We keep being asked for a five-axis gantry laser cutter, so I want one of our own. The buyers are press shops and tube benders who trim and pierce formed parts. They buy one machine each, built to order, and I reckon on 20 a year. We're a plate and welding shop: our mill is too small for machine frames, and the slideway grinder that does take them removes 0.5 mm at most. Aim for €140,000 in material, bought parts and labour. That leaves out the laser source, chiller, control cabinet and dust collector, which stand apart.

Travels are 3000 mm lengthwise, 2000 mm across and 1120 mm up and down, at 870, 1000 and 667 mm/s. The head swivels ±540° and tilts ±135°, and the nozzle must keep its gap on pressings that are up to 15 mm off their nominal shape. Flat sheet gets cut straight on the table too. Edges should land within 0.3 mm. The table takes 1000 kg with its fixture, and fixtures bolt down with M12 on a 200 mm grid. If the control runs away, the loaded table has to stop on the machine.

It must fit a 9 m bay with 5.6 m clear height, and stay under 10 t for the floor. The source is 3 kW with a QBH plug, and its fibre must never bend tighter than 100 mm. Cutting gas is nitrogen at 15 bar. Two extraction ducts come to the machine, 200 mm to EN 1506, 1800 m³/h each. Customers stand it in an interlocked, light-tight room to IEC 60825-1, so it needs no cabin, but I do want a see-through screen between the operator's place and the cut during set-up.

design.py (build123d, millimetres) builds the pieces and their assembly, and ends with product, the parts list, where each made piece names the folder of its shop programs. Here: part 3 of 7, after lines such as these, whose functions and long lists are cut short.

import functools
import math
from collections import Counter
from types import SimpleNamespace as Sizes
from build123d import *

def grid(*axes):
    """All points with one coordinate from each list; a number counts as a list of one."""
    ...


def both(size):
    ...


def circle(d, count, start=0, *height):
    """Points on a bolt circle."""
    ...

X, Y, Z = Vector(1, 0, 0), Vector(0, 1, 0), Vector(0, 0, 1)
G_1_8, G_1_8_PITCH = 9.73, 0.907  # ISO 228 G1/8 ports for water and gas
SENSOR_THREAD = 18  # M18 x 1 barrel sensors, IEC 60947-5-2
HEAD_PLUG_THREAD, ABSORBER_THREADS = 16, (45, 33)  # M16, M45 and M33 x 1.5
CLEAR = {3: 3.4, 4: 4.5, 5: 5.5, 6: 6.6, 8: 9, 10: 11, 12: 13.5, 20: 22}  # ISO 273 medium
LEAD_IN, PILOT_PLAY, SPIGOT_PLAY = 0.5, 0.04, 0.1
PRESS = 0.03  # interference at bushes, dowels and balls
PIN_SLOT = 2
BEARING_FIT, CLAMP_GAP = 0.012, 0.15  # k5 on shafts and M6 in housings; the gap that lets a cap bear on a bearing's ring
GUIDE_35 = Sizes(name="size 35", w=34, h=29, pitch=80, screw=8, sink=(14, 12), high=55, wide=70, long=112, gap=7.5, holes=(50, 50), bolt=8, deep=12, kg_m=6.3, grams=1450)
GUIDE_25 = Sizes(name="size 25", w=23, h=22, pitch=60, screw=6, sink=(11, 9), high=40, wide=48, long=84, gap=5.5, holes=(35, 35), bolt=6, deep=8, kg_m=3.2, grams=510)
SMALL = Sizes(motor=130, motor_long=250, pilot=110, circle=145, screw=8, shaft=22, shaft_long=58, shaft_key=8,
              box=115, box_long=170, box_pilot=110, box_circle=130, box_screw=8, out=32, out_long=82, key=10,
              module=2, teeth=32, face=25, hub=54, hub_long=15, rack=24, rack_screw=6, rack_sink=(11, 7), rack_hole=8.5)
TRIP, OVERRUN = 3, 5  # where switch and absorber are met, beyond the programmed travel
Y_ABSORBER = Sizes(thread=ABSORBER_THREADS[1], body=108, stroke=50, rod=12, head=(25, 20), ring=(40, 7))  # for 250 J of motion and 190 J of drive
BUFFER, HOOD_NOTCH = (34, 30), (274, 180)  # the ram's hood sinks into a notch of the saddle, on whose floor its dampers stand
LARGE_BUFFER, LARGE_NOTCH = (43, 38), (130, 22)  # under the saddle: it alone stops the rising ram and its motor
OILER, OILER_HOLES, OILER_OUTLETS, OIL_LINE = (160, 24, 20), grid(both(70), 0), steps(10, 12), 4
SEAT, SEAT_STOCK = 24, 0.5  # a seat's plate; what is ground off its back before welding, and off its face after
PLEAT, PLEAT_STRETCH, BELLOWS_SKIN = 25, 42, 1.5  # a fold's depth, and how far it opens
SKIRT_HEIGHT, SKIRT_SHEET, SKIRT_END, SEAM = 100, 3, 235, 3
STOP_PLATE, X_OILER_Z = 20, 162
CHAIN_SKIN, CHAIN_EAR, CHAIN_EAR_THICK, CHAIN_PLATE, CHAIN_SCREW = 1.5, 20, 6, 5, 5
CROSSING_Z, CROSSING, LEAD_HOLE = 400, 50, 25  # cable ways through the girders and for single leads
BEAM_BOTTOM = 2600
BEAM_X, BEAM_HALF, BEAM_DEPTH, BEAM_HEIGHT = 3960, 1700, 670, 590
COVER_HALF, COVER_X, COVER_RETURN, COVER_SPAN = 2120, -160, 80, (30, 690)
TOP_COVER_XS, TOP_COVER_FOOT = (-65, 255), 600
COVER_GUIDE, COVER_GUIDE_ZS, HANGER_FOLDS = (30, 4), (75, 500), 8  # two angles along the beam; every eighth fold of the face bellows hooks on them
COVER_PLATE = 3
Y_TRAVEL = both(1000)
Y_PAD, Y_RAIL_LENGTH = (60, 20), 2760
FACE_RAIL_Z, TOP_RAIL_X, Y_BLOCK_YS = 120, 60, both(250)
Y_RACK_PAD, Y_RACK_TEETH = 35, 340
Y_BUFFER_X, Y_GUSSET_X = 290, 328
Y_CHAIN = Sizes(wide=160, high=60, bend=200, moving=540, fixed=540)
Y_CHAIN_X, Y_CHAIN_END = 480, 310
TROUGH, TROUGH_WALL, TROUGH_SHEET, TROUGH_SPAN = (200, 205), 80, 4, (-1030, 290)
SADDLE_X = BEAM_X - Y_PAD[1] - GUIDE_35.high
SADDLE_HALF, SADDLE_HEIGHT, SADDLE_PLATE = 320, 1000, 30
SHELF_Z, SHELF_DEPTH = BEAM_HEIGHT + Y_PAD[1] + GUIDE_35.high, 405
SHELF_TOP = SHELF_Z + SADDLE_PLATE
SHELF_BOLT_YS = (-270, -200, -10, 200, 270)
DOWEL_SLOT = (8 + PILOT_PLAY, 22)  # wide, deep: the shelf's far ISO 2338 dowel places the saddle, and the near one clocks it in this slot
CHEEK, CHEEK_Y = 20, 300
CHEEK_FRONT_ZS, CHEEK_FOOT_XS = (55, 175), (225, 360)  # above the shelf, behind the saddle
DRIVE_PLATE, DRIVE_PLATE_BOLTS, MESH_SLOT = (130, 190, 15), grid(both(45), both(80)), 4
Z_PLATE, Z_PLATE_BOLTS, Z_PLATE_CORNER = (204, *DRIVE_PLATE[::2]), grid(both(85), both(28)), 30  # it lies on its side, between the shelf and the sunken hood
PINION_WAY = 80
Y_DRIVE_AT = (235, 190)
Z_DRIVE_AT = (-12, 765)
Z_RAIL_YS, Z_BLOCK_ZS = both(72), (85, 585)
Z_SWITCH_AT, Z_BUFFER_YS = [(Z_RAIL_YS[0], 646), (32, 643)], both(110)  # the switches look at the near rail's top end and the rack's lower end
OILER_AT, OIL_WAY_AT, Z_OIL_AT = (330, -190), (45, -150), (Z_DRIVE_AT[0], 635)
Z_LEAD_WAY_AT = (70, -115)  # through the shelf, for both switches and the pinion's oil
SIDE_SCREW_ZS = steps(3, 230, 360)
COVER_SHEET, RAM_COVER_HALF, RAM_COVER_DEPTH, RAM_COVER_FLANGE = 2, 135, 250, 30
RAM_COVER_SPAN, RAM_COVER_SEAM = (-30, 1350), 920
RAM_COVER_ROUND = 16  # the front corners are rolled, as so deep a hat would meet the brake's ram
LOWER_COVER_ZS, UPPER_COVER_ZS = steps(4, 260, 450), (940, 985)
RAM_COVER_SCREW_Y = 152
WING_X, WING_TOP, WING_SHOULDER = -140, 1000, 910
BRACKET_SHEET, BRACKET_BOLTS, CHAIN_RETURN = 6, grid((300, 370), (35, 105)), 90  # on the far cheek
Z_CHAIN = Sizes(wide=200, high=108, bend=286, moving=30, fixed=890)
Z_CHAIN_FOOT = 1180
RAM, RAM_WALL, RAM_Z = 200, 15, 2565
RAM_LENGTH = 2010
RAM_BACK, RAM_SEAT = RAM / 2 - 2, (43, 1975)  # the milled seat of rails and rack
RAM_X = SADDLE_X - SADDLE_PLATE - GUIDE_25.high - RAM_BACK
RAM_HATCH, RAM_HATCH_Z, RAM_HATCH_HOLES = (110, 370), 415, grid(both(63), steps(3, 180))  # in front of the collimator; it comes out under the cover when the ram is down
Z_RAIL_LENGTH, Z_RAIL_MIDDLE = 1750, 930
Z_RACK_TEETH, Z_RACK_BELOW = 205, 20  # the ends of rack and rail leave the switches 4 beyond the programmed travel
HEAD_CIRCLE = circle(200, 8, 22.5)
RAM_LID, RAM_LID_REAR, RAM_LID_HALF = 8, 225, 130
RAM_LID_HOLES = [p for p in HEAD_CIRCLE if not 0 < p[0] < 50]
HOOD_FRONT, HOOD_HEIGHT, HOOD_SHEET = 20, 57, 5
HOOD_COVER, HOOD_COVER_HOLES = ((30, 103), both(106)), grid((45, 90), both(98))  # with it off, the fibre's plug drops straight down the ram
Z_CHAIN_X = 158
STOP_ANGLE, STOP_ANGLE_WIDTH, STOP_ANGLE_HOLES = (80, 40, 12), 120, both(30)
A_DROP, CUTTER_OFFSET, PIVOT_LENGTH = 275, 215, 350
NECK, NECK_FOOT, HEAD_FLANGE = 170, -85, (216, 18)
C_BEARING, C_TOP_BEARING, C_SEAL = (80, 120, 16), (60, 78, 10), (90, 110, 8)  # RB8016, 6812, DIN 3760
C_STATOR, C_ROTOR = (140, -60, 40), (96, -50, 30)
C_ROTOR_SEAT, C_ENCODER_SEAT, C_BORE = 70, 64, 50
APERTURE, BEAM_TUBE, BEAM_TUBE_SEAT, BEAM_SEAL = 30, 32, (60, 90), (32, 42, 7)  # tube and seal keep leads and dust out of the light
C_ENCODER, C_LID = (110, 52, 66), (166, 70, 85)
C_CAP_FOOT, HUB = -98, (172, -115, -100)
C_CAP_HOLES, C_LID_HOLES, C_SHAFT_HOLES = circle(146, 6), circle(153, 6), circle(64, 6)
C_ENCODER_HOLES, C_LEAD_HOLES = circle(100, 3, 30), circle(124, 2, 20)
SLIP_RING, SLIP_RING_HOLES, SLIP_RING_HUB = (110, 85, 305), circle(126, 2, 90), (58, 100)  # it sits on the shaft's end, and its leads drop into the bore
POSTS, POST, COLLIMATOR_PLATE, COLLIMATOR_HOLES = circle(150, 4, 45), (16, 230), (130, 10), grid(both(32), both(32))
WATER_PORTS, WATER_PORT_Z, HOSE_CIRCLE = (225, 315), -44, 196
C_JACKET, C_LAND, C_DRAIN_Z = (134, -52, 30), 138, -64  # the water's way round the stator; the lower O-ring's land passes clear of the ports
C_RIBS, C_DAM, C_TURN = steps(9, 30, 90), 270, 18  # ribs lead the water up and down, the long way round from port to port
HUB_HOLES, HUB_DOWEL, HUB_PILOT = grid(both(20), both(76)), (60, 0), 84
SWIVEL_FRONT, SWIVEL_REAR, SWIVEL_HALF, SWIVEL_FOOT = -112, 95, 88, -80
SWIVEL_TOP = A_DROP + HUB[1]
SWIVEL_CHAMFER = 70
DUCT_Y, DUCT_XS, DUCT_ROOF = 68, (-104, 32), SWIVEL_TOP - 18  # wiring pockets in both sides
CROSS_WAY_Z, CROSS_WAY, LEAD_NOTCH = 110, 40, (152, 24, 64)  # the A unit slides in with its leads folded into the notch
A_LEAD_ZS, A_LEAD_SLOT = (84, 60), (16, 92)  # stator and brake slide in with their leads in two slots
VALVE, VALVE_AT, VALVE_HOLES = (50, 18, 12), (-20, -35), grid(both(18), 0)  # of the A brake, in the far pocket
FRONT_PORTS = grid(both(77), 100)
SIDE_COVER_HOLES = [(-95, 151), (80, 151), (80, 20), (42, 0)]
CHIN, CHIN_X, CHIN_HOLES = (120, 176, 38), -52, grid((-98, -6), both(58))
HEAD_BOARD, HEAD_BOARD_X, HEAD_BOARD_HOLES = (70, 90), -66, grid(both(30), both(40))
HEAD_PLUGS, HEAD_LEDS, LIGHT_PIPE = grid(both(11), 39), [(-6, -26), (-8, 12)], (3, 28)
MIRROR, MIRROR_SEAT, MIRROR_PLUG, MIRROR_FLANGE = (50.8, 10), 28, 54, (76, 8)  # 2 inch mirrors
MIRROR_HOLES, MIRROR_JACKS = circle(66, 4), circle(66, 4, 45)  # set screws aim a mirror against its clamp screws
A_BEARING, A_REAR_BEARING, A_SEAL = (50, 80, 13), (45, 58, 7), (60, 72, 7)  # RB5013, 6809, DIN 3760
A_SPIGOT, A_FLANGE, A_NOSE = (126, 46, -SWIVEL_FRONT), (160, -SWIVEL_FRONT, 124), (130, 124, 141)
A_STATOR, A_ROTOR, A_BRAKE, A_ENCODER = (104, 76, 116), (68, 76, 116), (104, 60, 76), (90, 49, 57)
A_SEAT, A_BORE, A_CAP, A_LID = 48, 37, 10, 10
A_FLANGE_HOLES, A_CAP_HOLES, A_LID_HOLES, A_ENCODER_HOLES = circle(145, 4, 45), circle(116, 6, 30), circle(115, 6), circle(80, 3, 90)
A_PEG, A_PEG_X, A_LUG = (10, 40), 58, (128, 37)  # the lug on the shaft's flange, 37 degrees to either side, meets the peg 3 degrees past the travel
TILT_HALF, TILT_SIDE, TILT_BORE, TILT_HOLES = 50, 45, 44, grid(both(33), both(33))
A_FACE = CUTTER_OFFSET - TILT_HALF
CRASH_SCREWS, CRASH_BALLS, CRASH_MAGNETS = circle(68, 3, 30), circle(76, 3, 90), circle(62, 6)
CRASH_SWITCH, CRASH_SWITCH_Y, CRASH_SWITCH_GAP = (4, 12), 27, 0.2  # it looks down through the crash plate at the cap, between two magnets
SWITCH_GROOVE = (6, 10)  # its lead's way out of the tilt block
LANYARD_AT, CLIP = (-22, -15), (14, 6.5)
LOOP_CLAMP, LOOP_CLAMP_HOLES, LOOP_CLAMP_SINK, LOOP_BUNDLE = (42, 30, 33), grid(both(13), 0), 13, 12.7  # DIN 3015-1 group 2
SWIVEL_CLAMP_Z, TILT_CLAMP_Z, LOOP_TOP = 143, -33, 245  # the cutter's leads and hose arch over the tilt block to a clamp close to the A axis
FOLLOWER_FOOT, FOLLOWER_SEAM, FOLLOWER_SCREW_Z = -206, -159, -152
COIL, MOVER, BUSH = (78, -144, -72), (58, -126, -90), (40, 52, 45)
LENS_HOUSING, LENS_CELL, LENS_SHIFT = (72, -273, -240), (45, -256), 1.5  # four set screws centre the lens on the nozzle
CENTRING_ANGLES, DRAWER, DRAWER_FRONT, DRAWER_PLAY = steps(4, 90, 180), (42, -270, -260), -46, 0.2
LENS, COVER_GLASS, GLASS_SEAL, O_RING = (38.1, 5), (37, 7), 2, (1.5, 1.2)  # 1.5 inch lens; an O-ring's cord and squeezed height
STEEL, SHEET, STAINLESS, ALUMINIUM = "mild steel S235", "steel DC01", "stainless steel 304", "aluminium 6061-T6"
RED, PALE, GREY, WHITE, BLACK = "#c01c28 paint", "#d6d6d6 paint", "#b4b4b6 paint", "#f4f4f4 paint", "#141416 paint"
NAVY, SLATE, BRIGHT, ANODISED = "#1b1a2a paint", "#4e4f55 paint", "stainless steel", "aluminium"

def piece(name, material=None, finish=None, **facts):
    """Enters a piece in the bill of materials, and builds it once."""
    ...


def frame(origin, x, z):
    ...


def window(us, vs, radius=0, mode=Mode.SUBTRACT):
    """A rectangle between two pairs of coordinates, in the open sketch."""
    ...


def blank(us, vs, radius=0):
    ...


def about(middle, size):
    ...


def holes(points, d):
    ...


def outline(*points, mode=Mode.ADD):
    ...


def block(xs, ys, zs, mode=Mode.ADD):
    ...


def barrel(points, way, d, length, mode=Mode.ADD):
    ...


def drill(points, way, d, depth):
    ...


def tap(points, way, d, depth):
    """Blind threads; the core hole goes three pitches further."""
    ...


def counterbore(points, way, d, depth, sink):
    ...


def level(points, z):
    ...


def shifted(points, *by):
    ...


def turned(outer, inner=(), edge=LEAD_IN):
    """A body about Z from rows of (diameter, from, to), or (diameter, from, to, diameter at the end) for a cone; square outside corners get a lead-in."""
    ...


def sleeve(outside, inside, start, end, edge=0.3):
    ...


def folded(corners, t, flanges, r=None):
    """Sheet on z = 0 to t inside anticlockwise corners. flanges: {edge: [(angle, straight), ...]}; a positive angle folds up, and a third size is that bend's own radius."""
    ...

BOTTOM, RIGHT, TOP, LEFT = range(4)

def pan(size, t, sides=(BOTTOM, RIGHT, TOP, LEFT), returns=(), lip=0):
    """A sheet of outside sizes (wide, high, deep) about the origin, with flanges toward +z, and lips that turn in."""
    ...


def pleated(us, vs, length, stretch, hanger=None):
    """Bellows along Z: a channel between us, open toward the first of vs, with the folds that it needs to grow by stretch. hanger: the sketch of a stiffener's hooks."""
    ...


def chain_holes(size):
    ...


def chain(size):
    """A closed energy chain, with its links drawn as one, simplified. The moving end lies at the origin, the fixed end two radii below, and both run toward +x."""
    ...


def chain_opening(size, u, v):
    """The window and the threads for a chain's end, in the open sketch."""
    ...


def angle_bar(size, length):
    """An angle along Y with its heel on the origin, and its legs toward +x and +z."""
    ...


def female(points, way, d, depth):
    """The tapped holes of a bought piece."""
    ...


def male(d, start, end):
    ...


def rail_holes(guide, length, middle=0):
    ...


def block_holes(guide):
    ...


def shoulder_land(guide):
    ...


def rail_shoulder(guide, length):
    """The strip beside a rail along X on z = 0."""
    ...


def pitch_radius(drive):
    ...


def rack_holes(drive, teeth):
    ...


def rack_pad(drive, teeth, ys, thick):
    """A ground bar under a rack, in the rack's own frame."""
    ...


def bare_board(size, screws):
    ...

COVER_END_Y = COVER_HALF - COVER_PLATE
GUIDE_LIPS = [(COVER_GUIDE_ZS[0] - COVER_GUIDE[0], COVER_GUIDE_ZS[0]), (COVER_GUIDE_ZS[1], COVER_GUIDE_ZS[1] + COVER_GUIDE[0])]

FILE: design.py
@piece("Y rail pad", STEEL, WHITE)
def make_y_rail_pad():
    with BuildPart() as part:
        with BuildSketch():
            Rectangle(Y_RAIL_LENGTH, Y_PAD[0])
            holes(grid(rail_holes(GUIDE_35, Y_RAIL_LENGTH), 0), GUIDE_35.screw)
        extrude(amount=-Y_PAD[1])
        block(both(Y_RAIL_LENGTH / 2), shoulder_land(GUIDE_35), (0, SEAT_STOCK))
    return part.part


@piece("Y shoulder", STEEL, WHITE)
def make_y_shoulder():
    return rail_shoulder(GUIDE_35, Y_RAIL_LENGTH)


@piece("Y rack pad", STEEL, WHITE)
def make_y_rack_pad():
    return rack_pad(SMALL, Y_RACK_TEETH, (2 - Y_RACK_PAD, 2), Y_RACK_PAD)


@piece("Y stop", STEEL, WHITE)
def make_y_stop():
    z = SHELF_Z + SADDLE_PLATE / 2 - BEAM_HEIGHT
    with BuildPart() as part:
        with BuildSketch(Plane.XZ):
            blank((Y_BUFFER_X - 30, Y_GUSSET_X + 15), (0, z + 30))
            holes([(Y_BUFFER_X, z)], Y_ABSORBER.thread + 1)
        extrude(amount=STOP_PLATE / 2, both=True)
    return part.part


@piece("Trough wall", STEEL, BLACK)
def make_trough_wall():
    with BuildPart() as part:
        pan((TROUGH_WALL, TROUGH_SPAN[1] - TROUGH_SPAN[0], TROUGH[1]), TROUGH_SHEET, (RIGHT,))
    return part.part


Y_CHAIN_RISE = TROUGH_SHEET + 1 + Y_CHAIN.high / 2
Y_CHAIN_Z = BEAM_HEIGHT + Y_CHAIN_RISE + 2 * Y_CHAIN.bend


@piece("Y chain plate", STEEL, BLACK)
def make_y_chain_plate():
    with BuildPart() as part:
        with BuildSketch(Plane.XZ):
            blank(both(Y_CHAIN.wide / 2 + CHAIN_EAR), (0, 2 * Y_CHAIN_RISE))
            chain_opening(Y_CHAIN, 0, Y_CHAIN_RISE)
        extrude(amount=-CHAIN_PLATE)
    return part.part


SIDE_FRAME_Y = SADDLE_HALF + COVER_SHEET
COVER_START = SIDE_FRAME_Y + COVER_PLATE


@piece("Face bellows", "fabric", "black fabric", bought="pleated way cover 660 x 80, flame-resistant, with PVC stiffeners and slide hooks", grams=4000)
def make_face_bellows():
    """Each fold has a stiffener; only those with hooks are drawn."""
    lip = COVER_X + COVER_RETURN + COVER_GUIDE[0]
    with BuildSketch() as hooks:
        for (arm, tip), way in zip(((COVER_SPAN[0], GUIDE_LIPS[0][0] - 1), (GUIDE_LIPS[1][1] + 15, GUIDE_LIPS[1][1])), (1, -1)):
            blank((arm, arm + way * (PLEAT + 1)), (lip - 14, COVER_RETURN))
            window((tip, tip + way * PLEAT), (lip - COVER_GUIDE[1] - 0.5, lip + 0.5))
    with BuildPart() as part:
        pleated(COVER_SPAN, (0, COVER_RETURN), COVER_END_Y - COVER_START, Y_TRAVEL[1], hooks.sketch)
    return part.part


@piece("Top bellows", "fabric", "black fabric", bought="pleated way cover 320 x 90, flame-resistant", grams=1900)
def make_top_bellows():
    with BuildPart() as part:
        pleated(TOP_COVER_XS, (TOP_COVER_FOOT, COVER_SPAN[1]), BEAM_HALF - COVER_START, Y_TRAVEL[1])
    return part.part


@piece("Y chain", "PA6", "black plastic", bought="closed energy chain 160 x 60, R200, with strain relief at both ends", grams=2200, flexible=True)
def make_y_chain():
    with BuildPart() as part:
        chain(Y_CHAIN)
    return part.part


# ================================================================ saddle
TO_BEAM = BEAM_X - SADDLE_X
FACE_BLOCK_SCREWS = [p for y in Y_BLOCK_YS for p in shifted(block_holes(GUIDE_35), y, FACE_RAIL_Z)]
TOP_BLOCK_SCREWS = [p for y in Y_BLOCK_YS for p in shifted(block_holes(GUIDE_35), TO_BEAM + TOP_RAIL_X, y)]
Z_BLOCK_SCREWS = [p for at in grid(Z_RAIL_YS, Z_BLOCK_ZS) for p in shifted(block_holes(GUIDE_25), *at)]
SHELF_BOLTS = grid(SHELF_BOLT_YS, SHELF_Z + SADDLE_PLATE / 2)
CHEEK_FRONT_BOLTS = grid(both(CHEEK_Y), [SHELF_TOP + z for z in CHEEK_FRONT_ZS])
RAM_COVER_SCREWS = grid(both(RAM_COVER_SCREW_Y), [*LOWER_COVER_ZS, *UPPER_COVER_ZS])
SADDLE_DOWELS = grid(both(110), SHELF_Z + SADDLE_PLATE / 2)
HEAD_SINK, Z_BLOCK_SINK = 9, 7
Z_OIL_HOLES = [*grid(Z_RAIL_YS, Z_BLOCK_ZS), Z_OIL_AT]
SADDLE_OILER_AT = frame((*OILER_AT, 0), Y, Z)


def upright(points, x):
    return [(x, y, z) for y, z in points]


@piece("Saddle", ALUMINIUM, WHITE)
def make_saddle():
    with BuildPart() as part:
        with BuildSketch(Plane.YZ):
            blank(both(SADDLE_HALF), (0, SADDLE_HEIGHT))
            window(both(HOOD_NOTCH[0] / 2), (SADDLE_HEIGHT - HOOD_NOTCH[1], SADDLE_HEIGHT + 20), 7)
            window(both(LARGE_NOTCH[0] / 2), (-20, LARGE_NOTCH[1]), 7)
            holes([Z_DRIVE_AT], PINION_WAY)
            holes(shifted(Z_PLATE_BOLTS, *Z_DRIVE_AT), 8)
            holes(Z_SWITCH_AT, SENSOR_THREAD)
            holes(FACE_BLOCK_SCREWS + CHEEK_FRONT_BOLTS, CLEAR[8])
            holes([SADDLE_DOWELS[1]], 8)
            holes(Z_OIL_HOLES, OIL_LINE + 0.5)
        extrude(amount=-SADDLE_PLATE)
        with BuildSketch(Plane.YZ):
            with Locations(SADDLE_DOWELS[0]):
                SlotCenterToCenter(PIN_SLOT, DOWEL_SLOT[0])
        extrude(amount=-DOWEL_SLOT[1], mode=Mode.SUBTRACT)
        counterbore(upright(Z_BLOCK_SCREWS, 0), -X, 6, SADDLE_PLATE, Z_BLOCK_SINK)
        counterbore(upright(SHELF_BOLTS, -SADDLE_PLATE), X, 10, SADDLE_PLATE, 11)
        tap(upright(RAM_COVER_SCREWS, -SADDLE_PLATE), X, 5, 12)
        for side in (-1, 1):
            tap(grid(-SADDLE_PLATE / 2, side * SADDLE_HALF, SIDE_SCREW_ZS), -side * Y, 5, 14)
        tap(grid(-SADDLE_PLATE / 2, Z_BUFFER_YS, SADDLE_HEIGHT - HOOD_NOTCH[1]), -Z, 8, 15)
        tap([(-SADDLE_PLATE / 2, 0, LARGE_NOTCH[1])], Z, 8, 15)
    return part.part


@piece("Shelf", ALUMINIUM, WHITE)
def make_shelf():
    with BuildPart() as part:
        with BuildSketch():
            blank((0, SHELF_DEPTH), both(SADDLE_HALF))
            holes([Y_DRIVE_AT], PINION_WAY)
            holes(shifted(DRIVE_PLATE_BOLTS, *Y_DRIVE_AT), 8)
            holes([(SADDLE_OILER_AT * Pos(p)).position for p in OILER_HOLES], 5)
            holes([OIL_WAY_AT, Z_LEAD_WAY_AT], LEAD_HOLE)
        extrude(amount=SADDLE_PLATE)
        counterbore(level(TOP_BLOCK_SCREWS, SADDLE_PLATE), -Z, 8, SADDLE_PLATE, 10)
        counterbore(grid(CHEEK_FOOT_XS, both(CHEEK_Y), 0), Z, 8, SADDLE_PLATE, HEAD_SINK)
        tap(grid(0, SHELF_BOLT_YS, SADDLE_PLATE / 2), X, 10, 24)
        drill(grid(0, [y for y, _ in SADDLE_DOWELS], SADDLE_PLATE / 2), X, 8 - PRESS, 22)
    return part.part


def cheek(bracket):
    high = SADDLE_HEIGHT - SHELF_TOP
    with BuildPart() as part:
        with BuildSketch(Plane.XZ) as sketch:
            outline((0, 0), (SHELF_DEPTH, 0), (SHELF_DEPTH, 145), (130, high), (0, high))
            fillet(sketch.vertices().filter_by(lambda v: v.X > 0 and v.Y > 0), 60)
            outline((45, 40), (255, 40), (255, 185), (125, 255), (45, 255), mode=Mode.SUBTRACT)
            fillet(sketch.face().inner_wires()[0].vertices(), 25)
            if bracket:
                holes(BRACKET_BOLTS, 8)
        extrude(amount=CHEEK / 2, both=True)
        tap(grid(0, 0, CHEEK_FRONT_ZS), X, 8, 22)
        tap(grid(CHEEK_FOOT_XS, 0, 0), Z, 8, 22)
    return part.part


@piece("Near cheek", ALUMINIUM, WHITE)
def make_near_cheek():
    return cheek(False)


@piece("Far cheek", ALUMINIUM, WHITE)
def make_far_cheek():
    return cheek(True)


def drive_plate(size, bolts, corner=0):
    with BuildPart() as part:
        with BuildSketch() as sketch:
            Rectangle(*size[:2])
            if corner:
                chamfer(sketch.vertices(), corner)
            fillet(sketch.vertices(), 8)
            holes([(0, 0)], SMALL.box_pilot + PILOT_PLAY)
            with Locations(*bolts):
                SlotCenterToCenter(MESH_SLOT, CLEAR[8], mode=Mode.SUBTRACT)
        extrude(amount=size[2])
        counterbore(circle(SMALL.box_circle, 4, 45, size[2]), -Z, 8, size[2], HEAD_SINK)
    return part.part


@piece("Drive plate", STEEL, "blackened steel")
def make_drive_plate():
    return drive_plate(DRIVE_PLATE, DRIVE_PLATE_BOLTS)


@piece("Z drive plate", STEEL, "blackened steel")
def make_z_drive_plate():
    """Its cut corners leave the dampers room to bulge."""
    return drive_plate(Z_PLATE, Z_PLATE_BOLTS, Z_PLATE_CORNER)


@piece("Saddle cover frame", STEEL, BLACK)
def make_saddle_cover_frame():
    with BuildPart() as part:
        with BuildSketch(Plane.XZ):
            blank((COVER_X, -TO_BEAM), COVER_SPAN)
            blank((-TO_BEAM, TOP_COVER_XS[1]), (TOP_COVER_FOOT, COVER_SPAN[1]))
            window((TOP_COVER_XS[0] + PLEAT + 2, TOP_COVER_XS[1] - PLEAT - 2), (0, SHELF_Z - 8))
            holes(grid(-TO_BEAM - SADDLE_PLATE / 2, SIDE_SCREW_ZS), CLEAR[5])
        extrude(amount=COVER_PLATE / 2, both=True)
    return part.part


def ram_cover(span, flange_top, screws):
    """A hat section: its front lies on z = 0, and y is the height on the saddle."""
    t, half = COVER_SHEET, RAM_COVER_HALF - RAM_COVER_ROUND - COVER_SHEET
    legs = [(90, RAM_COVER_DEPTH - RAM_COVER_ROUND - 6 - 2 * t, RAM_COVER_ROUND), (-90, RAM_COVER_FLANGE - 6)]
    with BuildPart() as part:
        folded([(-half, span[0]), (half, span[0]), (half, span[1]), (-half, span[1])], t, {LEFT: legs, RIGHT: legs}, 6)
        if flange_top < span[1]:
            block(both(SADDLE_HALF), (flange_top, span[1]), (RAM_COVER_DEPTH - 20, RAM_COVER_DEPTH), Mode.SUBTRACT)
        drill(grid(both(RAM_COVER_SCREW_Y), screws, RAM_COVER_DEPTH), -Z, CLEAR[5], t)
    return part.part


@piece("Lower ram cover", SHEET, "#c4c4c4 paint")
def make_lower_ram_cover():
    return ram_cover((RAM_COVER_SPAN[0], RAM_COVER_SEAM - SEAM), RAM_COVER_SEAM, LOWER_COVER_ZS)


@piece("Upper ram cover", SHEET, "#c4c4c4 paint")
def make_upper_ram_cover():
    return ram_cover((RAM_COVER_SEAM, RAM_COVER_SPAN[1]), SADDLE_HEIGHT, UPPER_COVER_ZS)


@piece("Cover rim", STEEL, SLATE)
def make_cover_rim():
    with BuildPart() as part:
        with BuildSketch():
            blank((-4, RAM_COVER_DEPTH + 10), both(RAM_COVER_HALF + 12), 12)
            window((4, RAM_COVER_DEPTH + 40), both(RAM_COVER_HALF - 4), RAM_COVER_ROUND)
        extrude(amount=5)
    return part.part


def wing(side):
    """A cover beside the ram: its front lies on z = 0, its side is screwed to the saddle's edge, and a sloping lid shuts it."""
    t = COVER_SHEET
    inner, outer = side * (RAM_COVER_HALF + 1), side * (SIDE_FRAME_Y - 2 * t)
    corners = [(inner, RAM_COVER_SPAN[0]), (outer, RAM_COVER_SPAN[0]), (outer, WING_SHOULDER), (side * (RAM_COVER_HALF + 45), WING_TOP), (inner, WING_TOP)]
    wall, lid = (1, 2) if side > 0 else (2, 1)
    with BuildPart() as part:
        folded(corners[::side], t, {wall: [(90, -WING_X - 2 * t)], lid: [(90, -WING_X - SADDLE_PLATE - 4 * t)]})
        drill(grid(side * SIDE_FRAME_Y, SIDE_SCREW_ZS, -WING_X - SADDLE_PLATE / 2), -side * X, CLEAR[5], t)
    return part.part


@piece("Far wing", SHEET, "#a4a4a8 paint")
def make_far_wing():
    return wing(1)


@piece("Near wing", SHEET, "#a4a4a8 paint")
def make_near_wing():
    return wing(-1)


Z_CHAIN_FIXED_X = RAM_X + Z_CHAIN_X + 2 * Z_CHAIN.bend - SADDLE_X
BRACKET_XS = about(Y_CHAIN_X + TO_BEAM, Y_CHAIN.wide + 2 * CHAIN_EAR + 10)


@piece("Chain bracket", STEEL, WHITE)
def make_chain_bracket():
    """Its upright lies on the far cheek and takes the beam's chain; its arm takes the ram's."""
    t, (x0, x1) = BRACKET_SHEET, BRACKET_XS
    r = 1.5 * t
    top = Z_CHAIN_FOOT - r - t
    with BuildPart() as part:
        folded([(275, SHELF_TOP + 10), (SHELF_DEPTH, SHELF_TOP + 10), (x0 - 10, SHELF_TOP + 125), (x1, Y_CHAIN_Z - 70), (x1, top), (x0, top), (x0, Y_CHAIN_Z), (275, SHELF_TOP + 130)], t,
               {4: [(90, Y_CHAIN_END - r + Z_CHAIN.wide / 2 + CHAIN_EAR + 5)]}, r)
        drill(level(shifted(BRACKET_BOLTS, 0, SHELF_TOP), 0), Z, CLEAR[8], t)
        with BuildSketch():
            for z in (Y_CHAIN_Z, Y_CHAIN_Z + CHAIN_RETURN):
                blank(about(sum(BRACKET_XS) / 2, Y_CHAIN.wide - 8), about(z, Y_CHAIN.high - 8), 6)
        extrude(amount=t, mode=Mode.SUBTRACT)
        drill(shifted(grid(chain_holes(Y_CHAIN), 0, 0), sum(BRACKET_XS) / 2, Y_CHAIN_Z, 0), Z, CHAIN_SCREW, t)
        with BuildSketch(Plane.XZ.offset(-Z_CHAIN_FOOT)):
            blank(about(Z_CHAIN_FIXED_X, Z_CHAIN.high - 8), about(Y_CHAIN_END + t, Z_CHAIN.wide - 8), 6)
        extrude(amount=t, mode=Mode.SUBTRACT)
        drill([(Z_CHAIN_FIXED_X, Z_CHAIN_FOOT, Y_CHAIN_END + t + y) for y in chain_holes(Z_CHAIN)], -Y, CHAIN_SCREW, t)
    return part.part


@piece("Z chain", "PA6", "black plastic", bought="closed energy chain 200 x 108, R286, with strain relief at both ends", grams=3400, flexible=True)
def make_z_chain():
    with BuildPart() as part:
        chain(Z_CHAIN)
    return part.part


# ================================================================ ram
Z_RACK_AT = frame((RAM_BACK, Z_DRIVE_AT[0] + pitch_radius(SMALL), BEAM_BOTTOM + Z_DRIVE_AT[1] - RAM_Z - Z_RACK_BELOW * math.pi * SMALL.module), Z, X)
STOP_ANGLE_Z = BEAM_BOTTOM + LARGE_NOTCH[1] - LARGE_BUFFER[1] - OVERRUN - STOP_ANGLE[2] - RAM_Z
STOP_SCREW_Z = 28
RAM_SEAT_YS = (Z_RAIL_YS[0] - GUIDE_25.w / 2 - 0.5, Z_RAIL_YS[1] + GUIDE_25.w / 2)  # the far rail lies against the seat's shoulder


@piece("Ram", ALUMINIUM, "#c8c8ca paint")
def make_ram():
    with BuildPart() as part:
        with BuildSketch():
            RectangleRounded(RAM, RAM, 4)
            Rectangle(RAM - 2 * RAM_WALL, RAM - 2 * RAM_WALL, mode=Mode.SUBTRACT)
        extrude(amount=RAM_LENGTH)
        with BuildSketch(Plane.YZ.offset(RAM_BACK)):
            blank(RAM_SEAT_YS, RAM_SEAT, 12)
        extrude(amount=RAM_WALL, mode=Mode.SUBTRACT)
        with BuildSketch(Plane.YZ.offset(-RAM / 2)):
            blank(both(RAM_HATCH[0] / 2), about(RAM_HATCH_Z, RAM_HATCH[1]), 15)
            with Locations(*shifted(RAM_HATCH_HOLES, 0, RAM_HATCH_Z)):
                Circle(2)
        extrude(amount=RAM_WALL, mode=Mode.SUBTRACT)
        drill(grid(RAM_BACK, Z_RAIL_YS, rail_holes(GUIDE_25, Z_RAIL_LENGTH, Z_RAIL_MIDDLE)), -X, GUIDE_25.screw, RAM_WALL)
        drill([(Z_RACK_AT * Pos(p)).position for p in level(rack_holes(SMALL, Z_RACK_TEETH), 0)], -X, SMALL.rack_screw, RAM_WALL)
        drill(grid(RAM / 2, STOP_ANGLE_HOLES, STOP_ANGLE_Z + STOP_SCREW_Z), -X, 10, RAM_WALL)
        tap(level(HEAD_CIRCLE, 0), Z, 8, 20)
        tap(level(RAM_LID_HOLES, RAM_LENGTH), -Z, 8, 20)
    return part.part


@piece("Ram hatch", "aluminium 5052-H32", "#c8c8ca paint")
def make_ram_hatch():
    with BuildPart() as part:
        with BuildSketch():
            RectangleRounded(RAM_HATCH[0] + 32, RAM_HATCH[1] + 24, 8)
            holes(RAM_HATCH_HOLES, CLEAR[4])
        extrude(amount=COVER_SHEET)
    return part.part


@piece("Stop angle", STEEL, "blackened steel")
def make_stop_angle():
    with BuildPart() as part:
        angle_bar(STOP_ANGLE, STOP_ANGLE_WIDTH)
        drill(grid(0, STOP_ANGLE_HOLES, STOP_SCREW_Z), X, CLEAR[10], STOP_ANGLE[2])
    return part.part


@piece("Ram lid", STEEL, GREY)
def make_ram_lid():
    with BuildPart() as part:
        with BuildSketch():
            blank((-RAM / 2 - 5, HOOD_FRONT), both(RAM / 2 + 6))
            blank((HOOD_FRONT - 5, RAM_LID_REAR), both(RAM_LID_HALF))
            holes(RAM_LID_HOLES, CLEAR[8])
            window((HOOD_FRONT + 8, RAM / 2 - RAM_WALL - 6), both(RAM / 2 - RAM_WALL), 8)
        extrude(amount=RAM_LID)
    return part.part


HOOD_X = (HOOD_FRONT + RAM_LID_REAR) / 2


@piece("Ram hood", STEEL, "#98989a paint")
def make_ram_hood():
    with BuildPart() as part:
        pan((RAM_LID_REAR - HOOD_FRONT, 2 * RAM_LID_HALF, HOOD_HEIGHT), HOOD_SHEET)
        with BuildSketch():
            blank((HOOD_COVER[0][0] + 6 - HOOD_X, Z_CHAIN_X + Z_CHAIN.high / 2 - 16 - HOOD_X), both(Z_CHAIN.wide / 2 - 10), 6)
        extrude(amount=HOOD_SHEET, mode=Mode.SUBTRACT)
        drill(grid(Z_CHAIN_X - HOOD_X, chain_holes(Z_CHAIN), 0), Z, CHAIN_SCREW, HOOD_SHEET)
        drill(level(shifted(HOOD_COVER_HOLES, -HOOD_X, 0), 0), Z, 4, HOOD_SHEET)
    return part.part


@piece("Hood cover", SHEET, "#98989a paint")
def make_hood_cover():
    with BuildPart() as part:
        with BuildSketch():
            blank(*HOOD_COVER, 4)
            holes(HOOD_COVER_HOLES, CLEAR[4])
        extrude(amount=COVER_SHEET)
    return part.part


# ================================================================ swivel axis C, on the ram's foot
C_BEARING_TOP = NECK_FOOT + C_BEARING[2]
C_TOP_BEARING_Z = C_LID[1] + 2
radial = lambda angle: X.rotate(Axis.Z, angle)


@piece("C housing", ALUMINIUM, ANODISED)
def make_c_housing():
    foot = NECK_FOOT + CLAMP_GAP
    with BuildPart() as part:
        turned([(NECK, foot, -HEAD_FLANGE[1]), (HEAD_FLANGE[0], -HEAD_FLANGE[1], 0), (RAM - 2 * RAM_WALL - 0.4, 0, 10), (C_LID[0], 10, C_LID[1])],
               [(C_BEARING[1] - BEARING_FIT, foot, C_BEARING_TOP), (108, C_BEARING_TOP, C_STATOR[1]), (C_LAND + 0.06, C_STATOR[1], C_JACKET[1] - 2),
                (C_LAND + 0.06, C_JACKET[1] - 2, C_JACKET[1], C_STATOR[0] + 0.06), (C_STATOR[0] + 0.06, C_JACKET[1], C_LID[1])])
        drill([(NECK / 2, 0, C_DRAIN_Z)], -X, 3, 32)  # a leak shows here before it reaches the bearing
        drill(level(HEAD_CIRCLE, 0), -Z, CLEAR[8], HEAD_FLANGE[1])
        tap(level(C_CAP_HOLES, foot), Z, 5, 12)
        tap(level(C_LID_HOLES, C_LID[1]), -Z, 5, 12)
        for angle in WATER_PORTS:
            drill([radial(angle) * HOSE_CIRCLE / 2], -Z, 9, HEAD_FLANGE[1])
            drill([radial(angle) * NECK / 2 + Z * WATER_PORT_Z], -radial(angle), G_1_8, 17)
    return part.part


@piece("C shaft", "steel C45", "steel")
def make_c_shaft():
    foot = NECK_FOOT - 3 + CLAMP_GAP
    with BuildPart() as part:
        turned([(C_BEARING[0] + BEARING_FIT, foot, C_BEARING_TOP), (90, C_BEARING_TOP, C_ROTOR[1]), (C_ROTOR_SEAT - 0.06, C_ROTOR[1], C_ENCODER[1]),
                (C_ENCODER_SEAT - 0.06, C_ENCODER[1], C_TOP_BEARING_Z), (C_TOP_BEARING[0] + BEARING_FIT, C_TOP_BEARING_Z, SLIP_RING[1]), (SLIP_RING_HUB[0], SLIP_RING[1], SLIP_RING_HUB[1])],
               [(C_BORE, foot, SLIP_RING_HUB[1])])
        tap(level(C_SHAFT_HOLES, foot), Z, 5, 11)
    return part.part


@piece("C bearing cap", ALUMINIUM, ANODISED)
def make_c_bearing_cap():
    with BuildPart() as part:
        turned([(NECK, C_CAP_FOOT, NECK_FOOT)], [(C_SEAL[1], C_CAP_FOOT, NECK_FOOT - 3), (105, NECK_FOOT - 3, NECK_FOOT)])
        counterbore(level(C_CAP_HOLES, C_CAP_FOOT), Z, 5, NECK_FOOT - C_CAP_FOOT, 6)
    return part.part


@piece("C hub", "aluminium 7075-T6", ANODISED)
def make_c_hub():
    with BuildPart() as part:
        turned([(HUB_PILOT - SPIGOT_PLAY, HUB[1] - 4, HUB[1]), HUB, (C_SEAL[0], HUB[2], NECK_FOOT)],
               [(C_BORE, HUB[1] - 4, NECK_FOOT - 3), (C_BEARING[0] + BEARING_FIT + PILOT_PLAY, NECK_FOOT - 3, NECK_FOOT)])
        counterbore(level(C_SHAFT_HOLES, HUB[1] - 4), Z, 5, NECK_FOOT - HUB[1] + 1, HUB[2] - HUB[1] + 4)
        drill(level(HUB_HOLES, HUB[1]), Z, 6, HUB[2] - HUB[1])
        drill([(*HUB_DOWEL, HUB[1])], Z, 6 - PRESS, HUB[2] - HUB[1])
    return part.part


@piece("C lid", ALUMINIUM, ANODISED)
def make_c_lid():
    foot, lip, top = C_ENCODER[2], C_TOP_BEARING_Z + C_TOP_BEARING[2], C_LID[2]
    with BuildPart() as part:
        turned([(C_STATOR[0], foot, C_LID[1]), C_LID], [(C_TOP_BEARING[1] - BEARING_FIT, foot, lip), (C_TOP_BEARING[1] - 6, lip, top)])
        counterbore(level(C_LID_HOLES, top), -Z, 5, top - C_LID[1], 6)
        counterbore(level(C_ENCODER_HOLES, top), -Z, 4, top - foot, 6)
        drill(level(POSTS, top), -Z, 6, top - C_LID[1])
        drill(level(SLIP_RING_HOLES, top), -Z, 5, top - foot)
        drill(level(C_LEAD_HOLES, top), -Z, 11, top - foot)
    return part.part


def bearing_ring(size, outer):
    bore, outside, wide = size
    middle = (bore + outside) / 2
    with BuildPart() as part:
        sleeve(outside, middle + 0.1, 0, wide) if outer else sleeve(middle, bore, 0, wide)
    return part.part


def ring_part(outside, inside, start, end):
    with BuildPart() as part:
        sleeve(outside, inside, start, end)
    return part.part


def lip_seal(size):
    bore, outside, wide = size
    with BuildPart() as part:
        turned([(outside + 0.3, 0, wide)], [(bore - 0.6, 0, 2), (outside - 5, 2, wide)], 0)
    return part.part


@piece("C bearing outer", "steel", "steel", bought="crossed roller bearing RB8016", grams=400)
def make_c_bearing_outer():
    return bearing_ring(C_BEARING, True)


@piece("C bearing inner", "steel", "steel", bought="crossed roller bearing RB8016", grams=320)
def make_c_bearing_inner():
    return bearing_ring(C_BEARING, False)


@piece("C top bearing outer", "steel", "steel", bought="ball bearing 6812-2RS", grams=60)
def make_c_top_bearing_outer():
    return bearing_ring(C_TOP_BEARING, True)


@piece("C top bearing inner", "steel", "steel", bought="ball bearing 6812-2RS", grams=50)
def make_c_top_bearing_inner():
    return bearing_ring(C_TOP_BEARING, False)


@piece("C seal", "rubber FKM", "black rubber", bought="shaft seal 90 x 110 x 8", grams=25)
def make_c_seal():
    return lip_seal(C_SEAL)


C_MOTOR = "frameless torque motor 140 x 100, with water jacket and its O-rings, 400 V, 36 N m, with temperature sensors"
C_ENCODER_UNIT = "absolute ring encoder 64 x 110, 5 V"
SLIP_RING_UNIT = "hollow slip ring 110 x 220: 4 ways 20 A 690 V, 2 ways 10 A, 24 signal ways, and four rotary passages for water, air and gas to 25 bar"


@piece("C stator", "steel", "copper", bought=C_MOTOR, grams=5200)
def make_c_stator():
    (d, foot, top), (_, low, high) = C_STATOR, C_JACKET
    with BuildPart() as part:
        turned([(C_LAND, foot, low), C_JACKET, (d, high, top)], [(C_ROTOR[0] + 1.5, foot, top)], 0.3)
        for angles, start, end in ((C_RIBS[::2], low, high - C_TURN), (C_RIBS[1::2], low + C_TURN, high), ([C_DAM], low, high)):
            with BuildSketch(Plane.XY.offset(start)):
                with Locations(*[Rot(0, 0, angle) * Pos(d / 2, 0) for angle in angles]):
                    Rectangle(10, 4)
                Circle(d / 2, mode=Mode.INTERSECT)
            extrude(amount=end - start)
    return part.part


@piece("C rotor", "steel", "blackened steel", bought=C_MOTOR, grams=1900)
def make_c_rotor():
    return ring_part(C_ROTOR[0], C_ROTOR_SEAT, *C_ROTOR[1:])


@piece("C encoder", "aluminium", "blue plastic", bought=C_ENCODER_UNIT, grams=150, threads=female(level(C_ENCODER_HOLES, C_ENCODER[2]), -Z, 4, 10))
def make_c_encoder():
    with BuildPart() as part:
        sleeve(C_ENCODER[0], 77, *C_ENCODER[1:])
        drill(level(C_ENCODER_HOLES, C_ENCODER[2]), -Z, 4, 10)
    return part.part


@piece("C encoder ring", "steel", "steel", bought=C_ENCODER_UNIT, grams=120)
def make_c_encoder_ring():
    return ring_part(76, C_ENCODER_SEAT, C_ENCODER[1], C_ENCODER[2] - 1)

@piece("Slip ring", "aluminium", BLACK, bought=SLIP_RING_UNIT, grams=3000)
def make_slip_ring():
    with BuildPart() as part:
        with BuildSketch(Plane.XY.offset(SLIP_RING[1])):
            SlotOverall(140, 20, rotation=90)
            holes(SLIP_RING_HOLES, CLEAR[5])
        extrude(amount=6)
        barrel([(0, 0, SLIP_RING[1])], Z, SLIP_RING[0], SLIP_RING[2] - SLIP_RING[1])
        drill([(0, 0, SLIP_RING[1])], Z, 80.1, SLIP_RING[2] - SLIP_RING[1])
    return part.part


@piece("Slip ring rotor", "brass", "brass", bought=SLIP_RING_UNIT, grams=3200)
def make_slip_ring_rotor():
    (hub, shoulder), foot, top = SLIP_RING_HUB, SLIP_RING[1] + 1, SLIP_RING[2]
    with BuildPart() as part:
        turned([(80, foot, top)], [(hub + 0.06, foot, shoulder), (BEAM_TUBE + 2, shoulder, top)])
    return part.part


@piece("Post", "stainless steel", BRIGHT, bought="optical post 16 x 230 with ground ends, M6 stud and M6 thread", grams=360,
       threads=male(6, 0, -10) + female([(0, 0, POST[1])], -Z, 6, 14))
def make_post():
    with BuildPart() as part:
        turned([(6, -10, 0), (POST[0], 0, POST[1])])
        drill([(0, 0, POST[1])], -Z, 6, 14)
    return part.part


@piece("Collimator plate", ALUMINIUM, ANODISED)
def make_collimator_plate():
    with BuildPart() as part:
        with BuildSketch():
            RectangleRounded(COLLIMATOR_PLATE[0], COLLIMATOR_PLATE[0], 10)
            holes([(0, 0)], BEAM_SEAL[1])
            holes(POSTS, CLEAR[6])
            holes(COLLIMATOR_HOLES, 5)
        extrude(amount=COLLIMATOR_PLATE[1])
    return part.part


COLLIMATOR_Z, COLLIMATOR_LENGTH = C_LID[2] + POST[1] + COLLIMATOR_PLATE[1], 190
BEAM_SEAL_Z = COLLIMATOR_Z - COLLIMATOR_PLATE[1]
BEAM_TUBE_LENGTH = A_DROP - BEAM_TUBE_SEAT[0] + BEAM_SEAL_Z + BEAM_SEAL[2] - 1


@piece("Beam seal", "rubber FKM", "black rubber", bought="shaft seal 32 x 42 x 7", grams=6)
def make_beam_seal():
    return lip_seal(BEAM_SEAL)


@piece("Collimator", "aluminium", BLACK, grams=1900,
       bought="water-cooled collimator 100 mm with QBH fibre socket, motor focus 24 V, cover glass, sealed tilt flange and filtered purge inlet")
def make_collimator():
    """The fibre's QBH plug lies in the same water line, and is drawn as one with it."""
    with BuildPart() as part:
        with BuildSketch():
            RectangleRounded(80, 80, 6)
            holes(COLLIMATOR_HOLES, CLEAR[5])
        extrude(amount=12)
        turned([(BEAM_SEAL[1] - 0.2, -2, 0), (60, 0, 130), (36, 130, COLLIMATOR_LENGTH)], edge=1)
        drill([(0, 0, -2)], Z, APERTURE, 120)
    return part.part


ELBOW, ELBOW_STEM = 16, 20


def elbow(stem=()):
    """Its tube leaves toward +x."""
    rows = [*stem, (G_1_8, -6, 0), (15, 0, ELBOW + 4)]
    with BuildPart() as part:
        turned(rows, edge=0)
        barrel([(0, 0, ELBOW - 3)], X, 12, 20)
        drill([(0, 0, rows[0][1])], Z, 5, ELBOW - 1 - rows[0][1])
        drill([(0, 0, ELBOW - 3)], X, 6, 20)
    return part.part


@piece("Elbow", "brass", "black plastic", bought="push-in elbow G1/8 for 6 mm tube, 20 bar, with thread sealant", grams=18, threads=male(G_1_8, 0, -6))
def make_elbow():
    return elbow()


@piece("Bulkhead elbow", "brass", "black plastic", bought="push-in bulkhead elbow G1/8 for tubes of 6 and 5 mm, 20 bar", grams=24, threads=male(G_1_8, 0, -6))
def make_bulkhead_elbow():
    return elbow([(8, -ELBOW_STEM, -6)])


# ================================================================ swivel housing, about the point where C and A meet
REAR_MIRROR, FRONT_MIRROR = (X - Z).normalized(), (Z - X).normalized()
SIDE_COVER = 2
MIRROR_GLAND = MIRROR_PLUG + 2 * O_RING[0] + 0.4


def mirror_seat(way):
    """The bore and the threads for a mirror holder that comes in from that side."""
    seat = frame(way * MIRROR_SEAT, Y, way)
    drill([seat.position], -way, MIRROR_PLUG, MIRROR_SEAT + 1)
    drill([seat.position], -way, MIRROR_GLAND, O_RING[1])
    tap([(seat * Pos(p)).position for p in level(MIRROR_HOLES, 0)], -way, 4, 10)


def cut_corner(way, distance):
    with Locations(frame(way * distance, Y, way)):
        Box(400, 400, 200, align=(Align.CENTER, Align.CENTER, Align.MIN), mode=Mode.SUBTRACT)


A_FRAME = frame((0, 0, 0), Z, -X)
A_FLOOR = A_SPIGOT[1] - A_LID - 2
HEAD_BOARD_SCREWS = shifted(HEAD_BOARD_HOLES, HEAD_BOARD_X, 0)
LIGHT_PIPES = [(HEAD_BOARD_X + x, -y) for x, y in HEAD_LEDS]
SWIVEL_CLAMP_AT, TILT_CLAMP_AT = frame((SWIVEL_FRONT, 0, SWIVEL_CLAMP_Z), Y, -X), frame((-TILT_HALF, 0, TILT_CLAMP_Z), Y, -X)


def clamp_threads(place):
    tap([(place * Pos(p)).position for p in level(LOOP_CLAMP_HOLES, 0)], X, 6, 12)


@piece("Swivel housing", ALUMINIUM, ANODISED)
def make_swivel_housing():
    with BuildPart() as part:
        block((SWIVEL_FRONT, SWIVEL_REAR), both(SWIVEL_HALF), (SWIVEL_FOOT, SWIVEL_TOP))
        cut_corner(REAR_MIRROR, SWIVEL_CHAMFER)
        drill([REAR_MIRROR * MIRROR_SEAT], REAR_MIRROR, MIRROR_FLANGE[0] + 4, SWIVEL_CHAMFER)
        mirror_seat(REAR_MIRROR)
        for d, z in zip((APERTURE, BEAM_TUBE + SPIGOT_PLAY, C_BORE), (0, *BEAM_TUBE_SEAT)):
            drill([(0, 0, z)], Z, d, SWIVEL_TOP)
        drill([(0, 0, SWIVEL_TOP)], -Z, HUB_PILOT, 5)
        drill([(*HUB_DOWEL, SWIVEL_TOP)], -Z, 6, 12)
        drill([(0, 0, 0)], -X, TILT_BORE, A_FLOOR)
        drill([(-A_FLOOR, 0, 0)], -X, A_SPIGOT[0], -SWIVEL_FRONT)
        tap([(A_FRAME * Pos(p)).position for p in level(A_FLANGE_HOLES, -SWIVEL_FRONT)], X, 6, 15)
        for side in (-1, 1):
            with BuildSketch(Plane.XZ.offset(side * DUCT_Y)):
                blank(DUCT_XS, (SWIVEL_FOOT - 20, DUCT_ROOF), 9)
            extrude(amount=side * SWIVEL_HALF, mode=Mode.SUBTRACT)
            tap([(x, side * SWIVEL_HALF, z) for x, z in SIDE_COVER_HOLES], -side * Y, 4, 9)
        drill(level(HUB_HOLES, SWIVEL_TOP), -Z, CLEAR[6], SWIVEL_TOP - DUCT_ROOF + 1)
        drill([(0, -SWIVEL_HALF, CROSS_WAY_Z)], Y, CROSS_WAY, 2 * SWIVEL_HALF)
        with BuildSketch(Plane.YZ.offset(SWIVEL_FRONT)):
            RectangleRounded(*LEAD_NOTCH[:2], 10.5)
        extrude(amount=LEAD_NOTCH[2], mode=Mode.SUBTRACT)
        for port, thread in zip(upright(FRONT_PORTS, SWIVEL_FRONT), (HEAD_PLUG_THREAD, G_1_8)):
            drill([port], X, thread, DUCT_XS[0] - SWIVEL_FRONT)
        clamp_threads(SWIVEL_CLAMP_AT)
        tap([(x, DUCT_Y, z) for x, z in shifted(VALVE_HOLES, *VALVE_AT)], -Y, 3, 6)
        tap(level(CHIN_HOLES, SWIVEL_FOOT), Z, 4, 9)
        tap(level(HEAD_BOARD_SCREWS, SWIVEL_FOOT), Z, 3, 7)
    return part.part


@piece("Brake valve", "aluminium", BLACK, bought="3/2 solenoid valve 24 V 2 W for 4 mm tube, vents when off, with silencer", grams=40)
def make_brake_valve():
    with BuildPart() as part:
        with BuildSketch():
            RectangleRounded(*VALVE[:2], 2)
            holes(VALVE_HOLES, CLEAR[3])
        extrude(amount=VALVE[2])
    return part.part


@piece("Beam tube", ALUMINIUM, "black anodised aluminium")
def make_beam_tube():
    with BuildPart() as part:
        sleeve(BEAM_TUBE, APERTURE, 0, BEAM_TUBE_LENGTH, 0)
    return part.part


@piece("Swivel cover", "aluminium 5052-H32", "#a2a2a2 paint")
def make_swivel_cover():
    with BuildPart() as part:
        with BuildSketch(Plane.XZ) as sketch:
            blank((SWIVEL_FRONT, SWIVEL_REAR), (SWIVEL_FOOT, SWIVEL_TOP))
            fillet(sketch.vertices().group_by(Axis.Y)[0].sort_by(Axis.X)[-1], 85)
            holes(SIDE_COVER_HOLES, CLEAR[4])
        extrude(amount=SIDE_COVER / 2, both=True)
    return part.part


@piece("Chin cap", ALUMINIUM, "black anodised aluminium")
def make_chin_cap():
    w, h, depth = CHIN
    with BuildPart() as part:
        with BuildSketch():
            RectangleRounded(w, h, 24)
        extrude(amount=-depth)
        with BuildSketch():
            RectangleRounded(w - 8, HEAD_BOARD[1] + 10, 7)
            RectangleRounded(w - 40, h - 8, 7)
        extrude(amount=4 - depth, mode=Mode.SUBTRACT)
        counterbore(level(shifted(CHIN_HOLES, -CHIN_X, 0), -depth), Z, 4, depth, 5)
        drill(level(shifted(LIGHT_PIPES, -CHIN_X, 0), -depth), Z, LIGHT_PIPE[0], 4)
    return part.part


@piece("Light pipe", "PC", "clear", bought="ribbed press-in light pipe 3 x 28", grams=1)
def make_light_pipe():
    with BuildPart() as part:
        turned([(LIGHT_PIPE[0] + PRESS, -LIGHT_PIPE[1], 0), (LIGHT_PIPE[0] + 1, 0, 1)], edge=0)
    return part.part


@piece("Head board", "FR4", "green plastic")
def make_head_board():
    return bare_board(HEAD_BOARD, HEAD_BOARD_HOLES)


@piece("Mirror holder", ALUMINIUM, "black anodised aluminium")
def make_mirror_holder():
    top = MIRROR_SEAT + MIRROR_FLANGE[1]
    with BuildPart() as part:
        turned([(MIRROR_PLUG - SPIGOT_PLAY, MIRROR[1], MIRROR_SEAT), (MIRROR_FLANGE[0], MIRROR_SEAT, top)])
        drill(level(MIRROR_HOLES, top), -Z, CLEAR[4], MIRROR_FLANGE[1])
        drill(level(MIRROR_JACKS, top), -Z, 4, MIRROR_FLANGE[1])
    return part.part


@piece("Mirror", "glass", "clear", bought="fused silica mirror 2 inch, dielectric, over 99.9 % at 1070 nm and 45 degrees", grams=45)
def make_mirror():
    with BuildPart() as part:
        turned([(MIRROR[0], 0, MIRROR[1])])
    return part.part


@piece("Head plug", "brass", "black plastic", bought="keyed hybrid angle plug M16 x 1.5, 2 poles 10 A and 12 signal poles", grams=45, threads=male(HEAD_PLUG_THREAD, 0, -6))
def make_head_plug():
    with BuildPart() as part:
        turned([(HEAD_PLUG_THREAD, -6, 0), (21, 0, ELBOW + 6)], edge=0)
        barrel([(0, 0, ELBOW - 3)], X, 14, 20)
    return part.part


# ================================================================ tilt axis A, along z from the first mirror
A_BEARING_Z = A_NOSE[2] - A_BEARING[2]
A_LID_Z = A_SPIGOT[1] - A_LID
A_SHAFT_REAR = A_LID_Z + 2
A_SHOULDER = A_SHAFT_REAR + A_REAR_BEARING[2]
A_THREAD = (A_STATOR[2], A_BEARING_Z)  # M50 x 1.5


@piece("A housing", ALUMINIUM, ANODISED)
def make_a_housing():
    nose = A_NOSE[2] - CLAMP_GAP
    with BuildPart() as part:
        turned([(A_SPIGOT[0] - SPIGOT_PLAY, *A_SPIGOT[1:]), A_FLANGE, (*A_NOSE[:2], nose)],
               [(A_STATOR[0] + 0.06, A_SPIGOT[1], A_STATOR[2]), (72, A_STATOR[2], A_BEARING_Z), (A_BEARING[1] - BEARING_FIT, A_BEARING_Z, nose)])
        drill(level(A_FLANGE_HOLES, A_FLANGE[1]), Z, CLEAR[6], A_FLANGE[2] - A_FLANGE[1])
        tap(level(A_CAP_HOLES, nose), -Z, 4, 10)
        drill([(A_PEG_X, 0, nose)], -Z, A_PEG[0] - PRESS, 20)
        tap(level(A_LID_HOLES, A_SPIGOT[1]), Z, 4, 10)
        block(both(A_LEAD_SLOT[0] / 2), both(A_SPIGOT[0]), (A_SPIGOT[1], A_LEAD_SLOT[1]), Mode.SUBTRACT)
    return part.part


@piece("A shaft", "steel C45", "steel")
def make_a_shaft():
    with BuildPart() as part:
        turned([(A_REAR_BEARING[0] + BEARING_FIT, A_SHAFT_REAR, A_SHOULDER), (A_SEAT - 0.06, A_SHOULDER, A_THREAD[0]), (A_BEARING[0] + BEARING_FIT, A_THREAD[0], A_NOSE[2]),
                (A_SEAL[0], A_NOSE[2], A_FACE - 12), (104, A_FACE - 12, A_FACE), (TILT_BORE - PILOT_PLAY, A_FACE, A_FACE + 4)], [(A_BORE, A_SHAFT_REAR, A_FACE + 4)])
        with BuildSketch(Plane.XY.offset(A_FACE - 12)):
            outline(Vector(0, 0), *[radial(angle) * 100 for angle in about(180, 2 * A_LUG[1])])
            Circle(A_LUG[0] / 2, mode=Mode.INTERSECT)
            Circle(50, mode=Mode.SUBTRACT)
        extrude(amount=12)
        drill(level(TILT_HOLES, A_FACE), -Z, 5, 12)
    return part.part


@piece("A bearing cap", ALUMINIUM, ANODISED)
def make_a_bearing_cap():
    foot, top = A_NOSE[2], A_NOSE[2] + A_CAP
    with BuildPart() as part:
        turned([(A_NOSE[0], foot, top)], [(68, foot, top - A_SEAL[2]), (A_SEAL[1], top - A_SEAL[2], top)])
        counterbore(level(A_CAP_HOLES, top), -Z, 4, A_CAP, 5)
        drill([(A_PEG_X, 0, top)], -Z, A_PEG[0], A_CAP)
    return part.part


@piece("A lid", ALUMINIUM, ANODISED)
def make_a_lid():
    with BuildPart() as part:
        turned([(A_SPIGOT[0] - 0.5, A_LID_Z, A_SPIGOT[1]), (A_STATOR[0], A_SPIGOT[1], A_ENCODER[1])],
               [(A_REAR_BEARING[1] - 4, A_LID_Z, A_SHAFT_REAR), (A_REAR_BEARING[1] - BEARING_FIT, A_SHAFT_REAR, A_ENCODER[1])])
        counterbore(level(A_LID_HOLES, A_LID_Z), Z, 4, A_LID, 5)
        counterbore(level(A_ENCODER_HOLES, A_LID_Z), Z, 3, A_ENCODER[1] - A_LID_Z, 6)
    return part.part


@piece("A bearing outer", "steel", "steel", bought="crossed roller bearing RB5013", grams=150)
def make_a_bearing_outer():
    return bearing_ring(A_BEARING, True)


@piece("A bearing inner", "steel", "steel", bought="crossed roller bearing RB5013", grams=120)
def make_a_bearing_inner():
    return bearing_ring(A_BEARING, False)


@piece("A rear bearing outer", "steel", "steel", bought="ball bearing 6809-2RS", grams=22)
def make_a_rear_bearing_outer():
    return bearing_ring(A_REAR_BEARING, True)


@piece("A rear bearing inner", "steel", "steel", bought="ball bearing 6809-2RS", grams=18)
def make_a_rear_bearing_inner():
    return bearing_ring(A_REAR_BEARING, False)


@piece("A seal", "rubber FKM", "black rubber", bought="shaft seal 60 x 72 x 7", grams=10)
def make_a_seal():
    return lip_seal(A_SEAL)


@piece("A lock nut", "steel", "blackened steel", bought="lock nut KM10, M50 x 1.5", grams=140,
       threads=[{"male": False, "d": A_BEARING[0], "pitch": 1.5, "from": [0, 0, A_THREAD[1] - 11], "to": [0, 0, A_THREAD[1]]}])
def make_a_lock_nut():
    with BuildPart() as part:
        back, face = A_THREAD[1] - 11, A_THREAD[1]
        turned([(70, back, face - 3), (70, face - 3, face, 61)], [(A_BEARING[0], back, face)], 0.3)
        with PolarLocations(35, 4):
            block(both(2.5), both(3), (back, face), Mode.SUBTRACT)
    return part.part


A_MOTOR = "frameless torque motor 104 x 40, water-cooled, 400 V, 10 N m at 4.8 A, with temperature sensors"
A_BRAKE_UNIT = "spring-applied pneumatic clamp brake, 20 N m"
A_ENCODER_UNIT = "absolute ring encoder 48 x 90, 5 V"


@piece("A stator", "steel", "copper", bought=A_MOTOR, grams=1250)
def make_a_stator():
    return ring_part(A_STATOR[0], A_ROTOR[0] + 1.5, *A_STATOR[1:])


@piece("A rotor", "steel", "blackened steel", bought=A_MOTOR, grams=520)
def make_a_rotor():
    return ring_part(A_ROTOR[0], A_SEAT, *A_ROTOR[1:])


@piece("A brake", "steel", "zinc steel", bought=A_BRAKE_UNIT, grams=520)
def make_a_brake():
    return ring_part(A_BRAKE[0], 70.2, *A_BRAKE[1:])


@piece("A brake drum", "steel", "steel", bought=A_BRAKE_UNIT, grams=240)
def make_a_brake_drum():
    with BuildPart() as part:
        turned([(56, A_ENCODER[2], A_BRAKE[1]), (70, A_BRAKE[1], A_BRAKE[2] - 1), (56, A_BRAKE[2] - 1, A_BRAKE[2])], [(A_SEAT, A_ENCODER[2], A_BRAKE[2])], 0.3)
    return part.part


@piece("A encoder", "aluminium", "blue plastic", bought=A_ENCODER_UNIT, grams=70, threads=female(level(A_ENCODER_HOLES, A_ENCODER[1]), Z, 3, 7))
def make_a_encoder():
    with BuildPart() as part:
        sleeve(A_ENCODER[0], 58, *A_ENCODER[1:])
        drill(level(A_ENCODER_HOLES, A_ENCODER[1]), Z, 3, 7)
    return part.part


@piece("A encoder ring", "steel", "steel", bought=A_ENCODER_UNIT, grams=40)
def make_a_encoder_ring():
    return ring_part(57, A_SEAT, A_ENCODER[1] + 1, A_ENCODER[2])


# ================================================================ cutter, about the second mirror
TILT_SINK = 2 * TILT_HALF - 20
FOLLOWER_SCREW_ANGLES = (60, 180, 300)
LENS_Z, CENTRING_Z = LENS_CELL[1] + 2, (LENS_CELL[1] + LENS_HOUSING[2]) / 2
DRAWER_ROOF, DRAWER_LOCK_Z = DRAWER[2] + 0.1, (DRAWER[1] + DRAWER[2]) / 2
GLASS_Z = DRAWER[1] + GLASS_SEAL
SPRING_LENGTH = MOVER[1] - FOLLOWER_SEAM


@piece("Tilt block", ALUMINIUM, ANODISED)
def make_tilt_block():
    with BuildPart() as part:
        block(both(TILT_HALF), both(TILT_SIDE), both(TILT_HALF))
        counterbore(upright(TILT_HOLES, -TILT_HALF), X, 5, 2 * TILT_HALF, TILT_SINK)
        cut_corner(FRONT_MIRROR, MIRROR_SEAT)
        mirror_seat(FRONT_MIRROR)
        drill([(0, 0, 0)], X, TILT_BORE, TILT_HALF)
        drill([(0, 0, 0)], -Z, TILT_BORE, TILT_HALF)
        tap(level(CRASH_SCREWS, -TILT_HALF), Z, 4, 8)
        with BuildSketch(Plane.XY.offset(-TILT_HALF)):
            SlotCenterPoint((0, TILT_SIDE), (0, CRASH_SWITCH_Y), SWITCH_GROOVE[0])
        extrude(amount=SWITCH_GROOVE[1], mode=Mode.SUBTRACT)
        tap([(LANYARD_AT[0], -TILT_SIDE, LANYARD_AT[1])], Y, 4, 10)
        clamp_threads(TILT_CLAMP_AT)
    return part.part
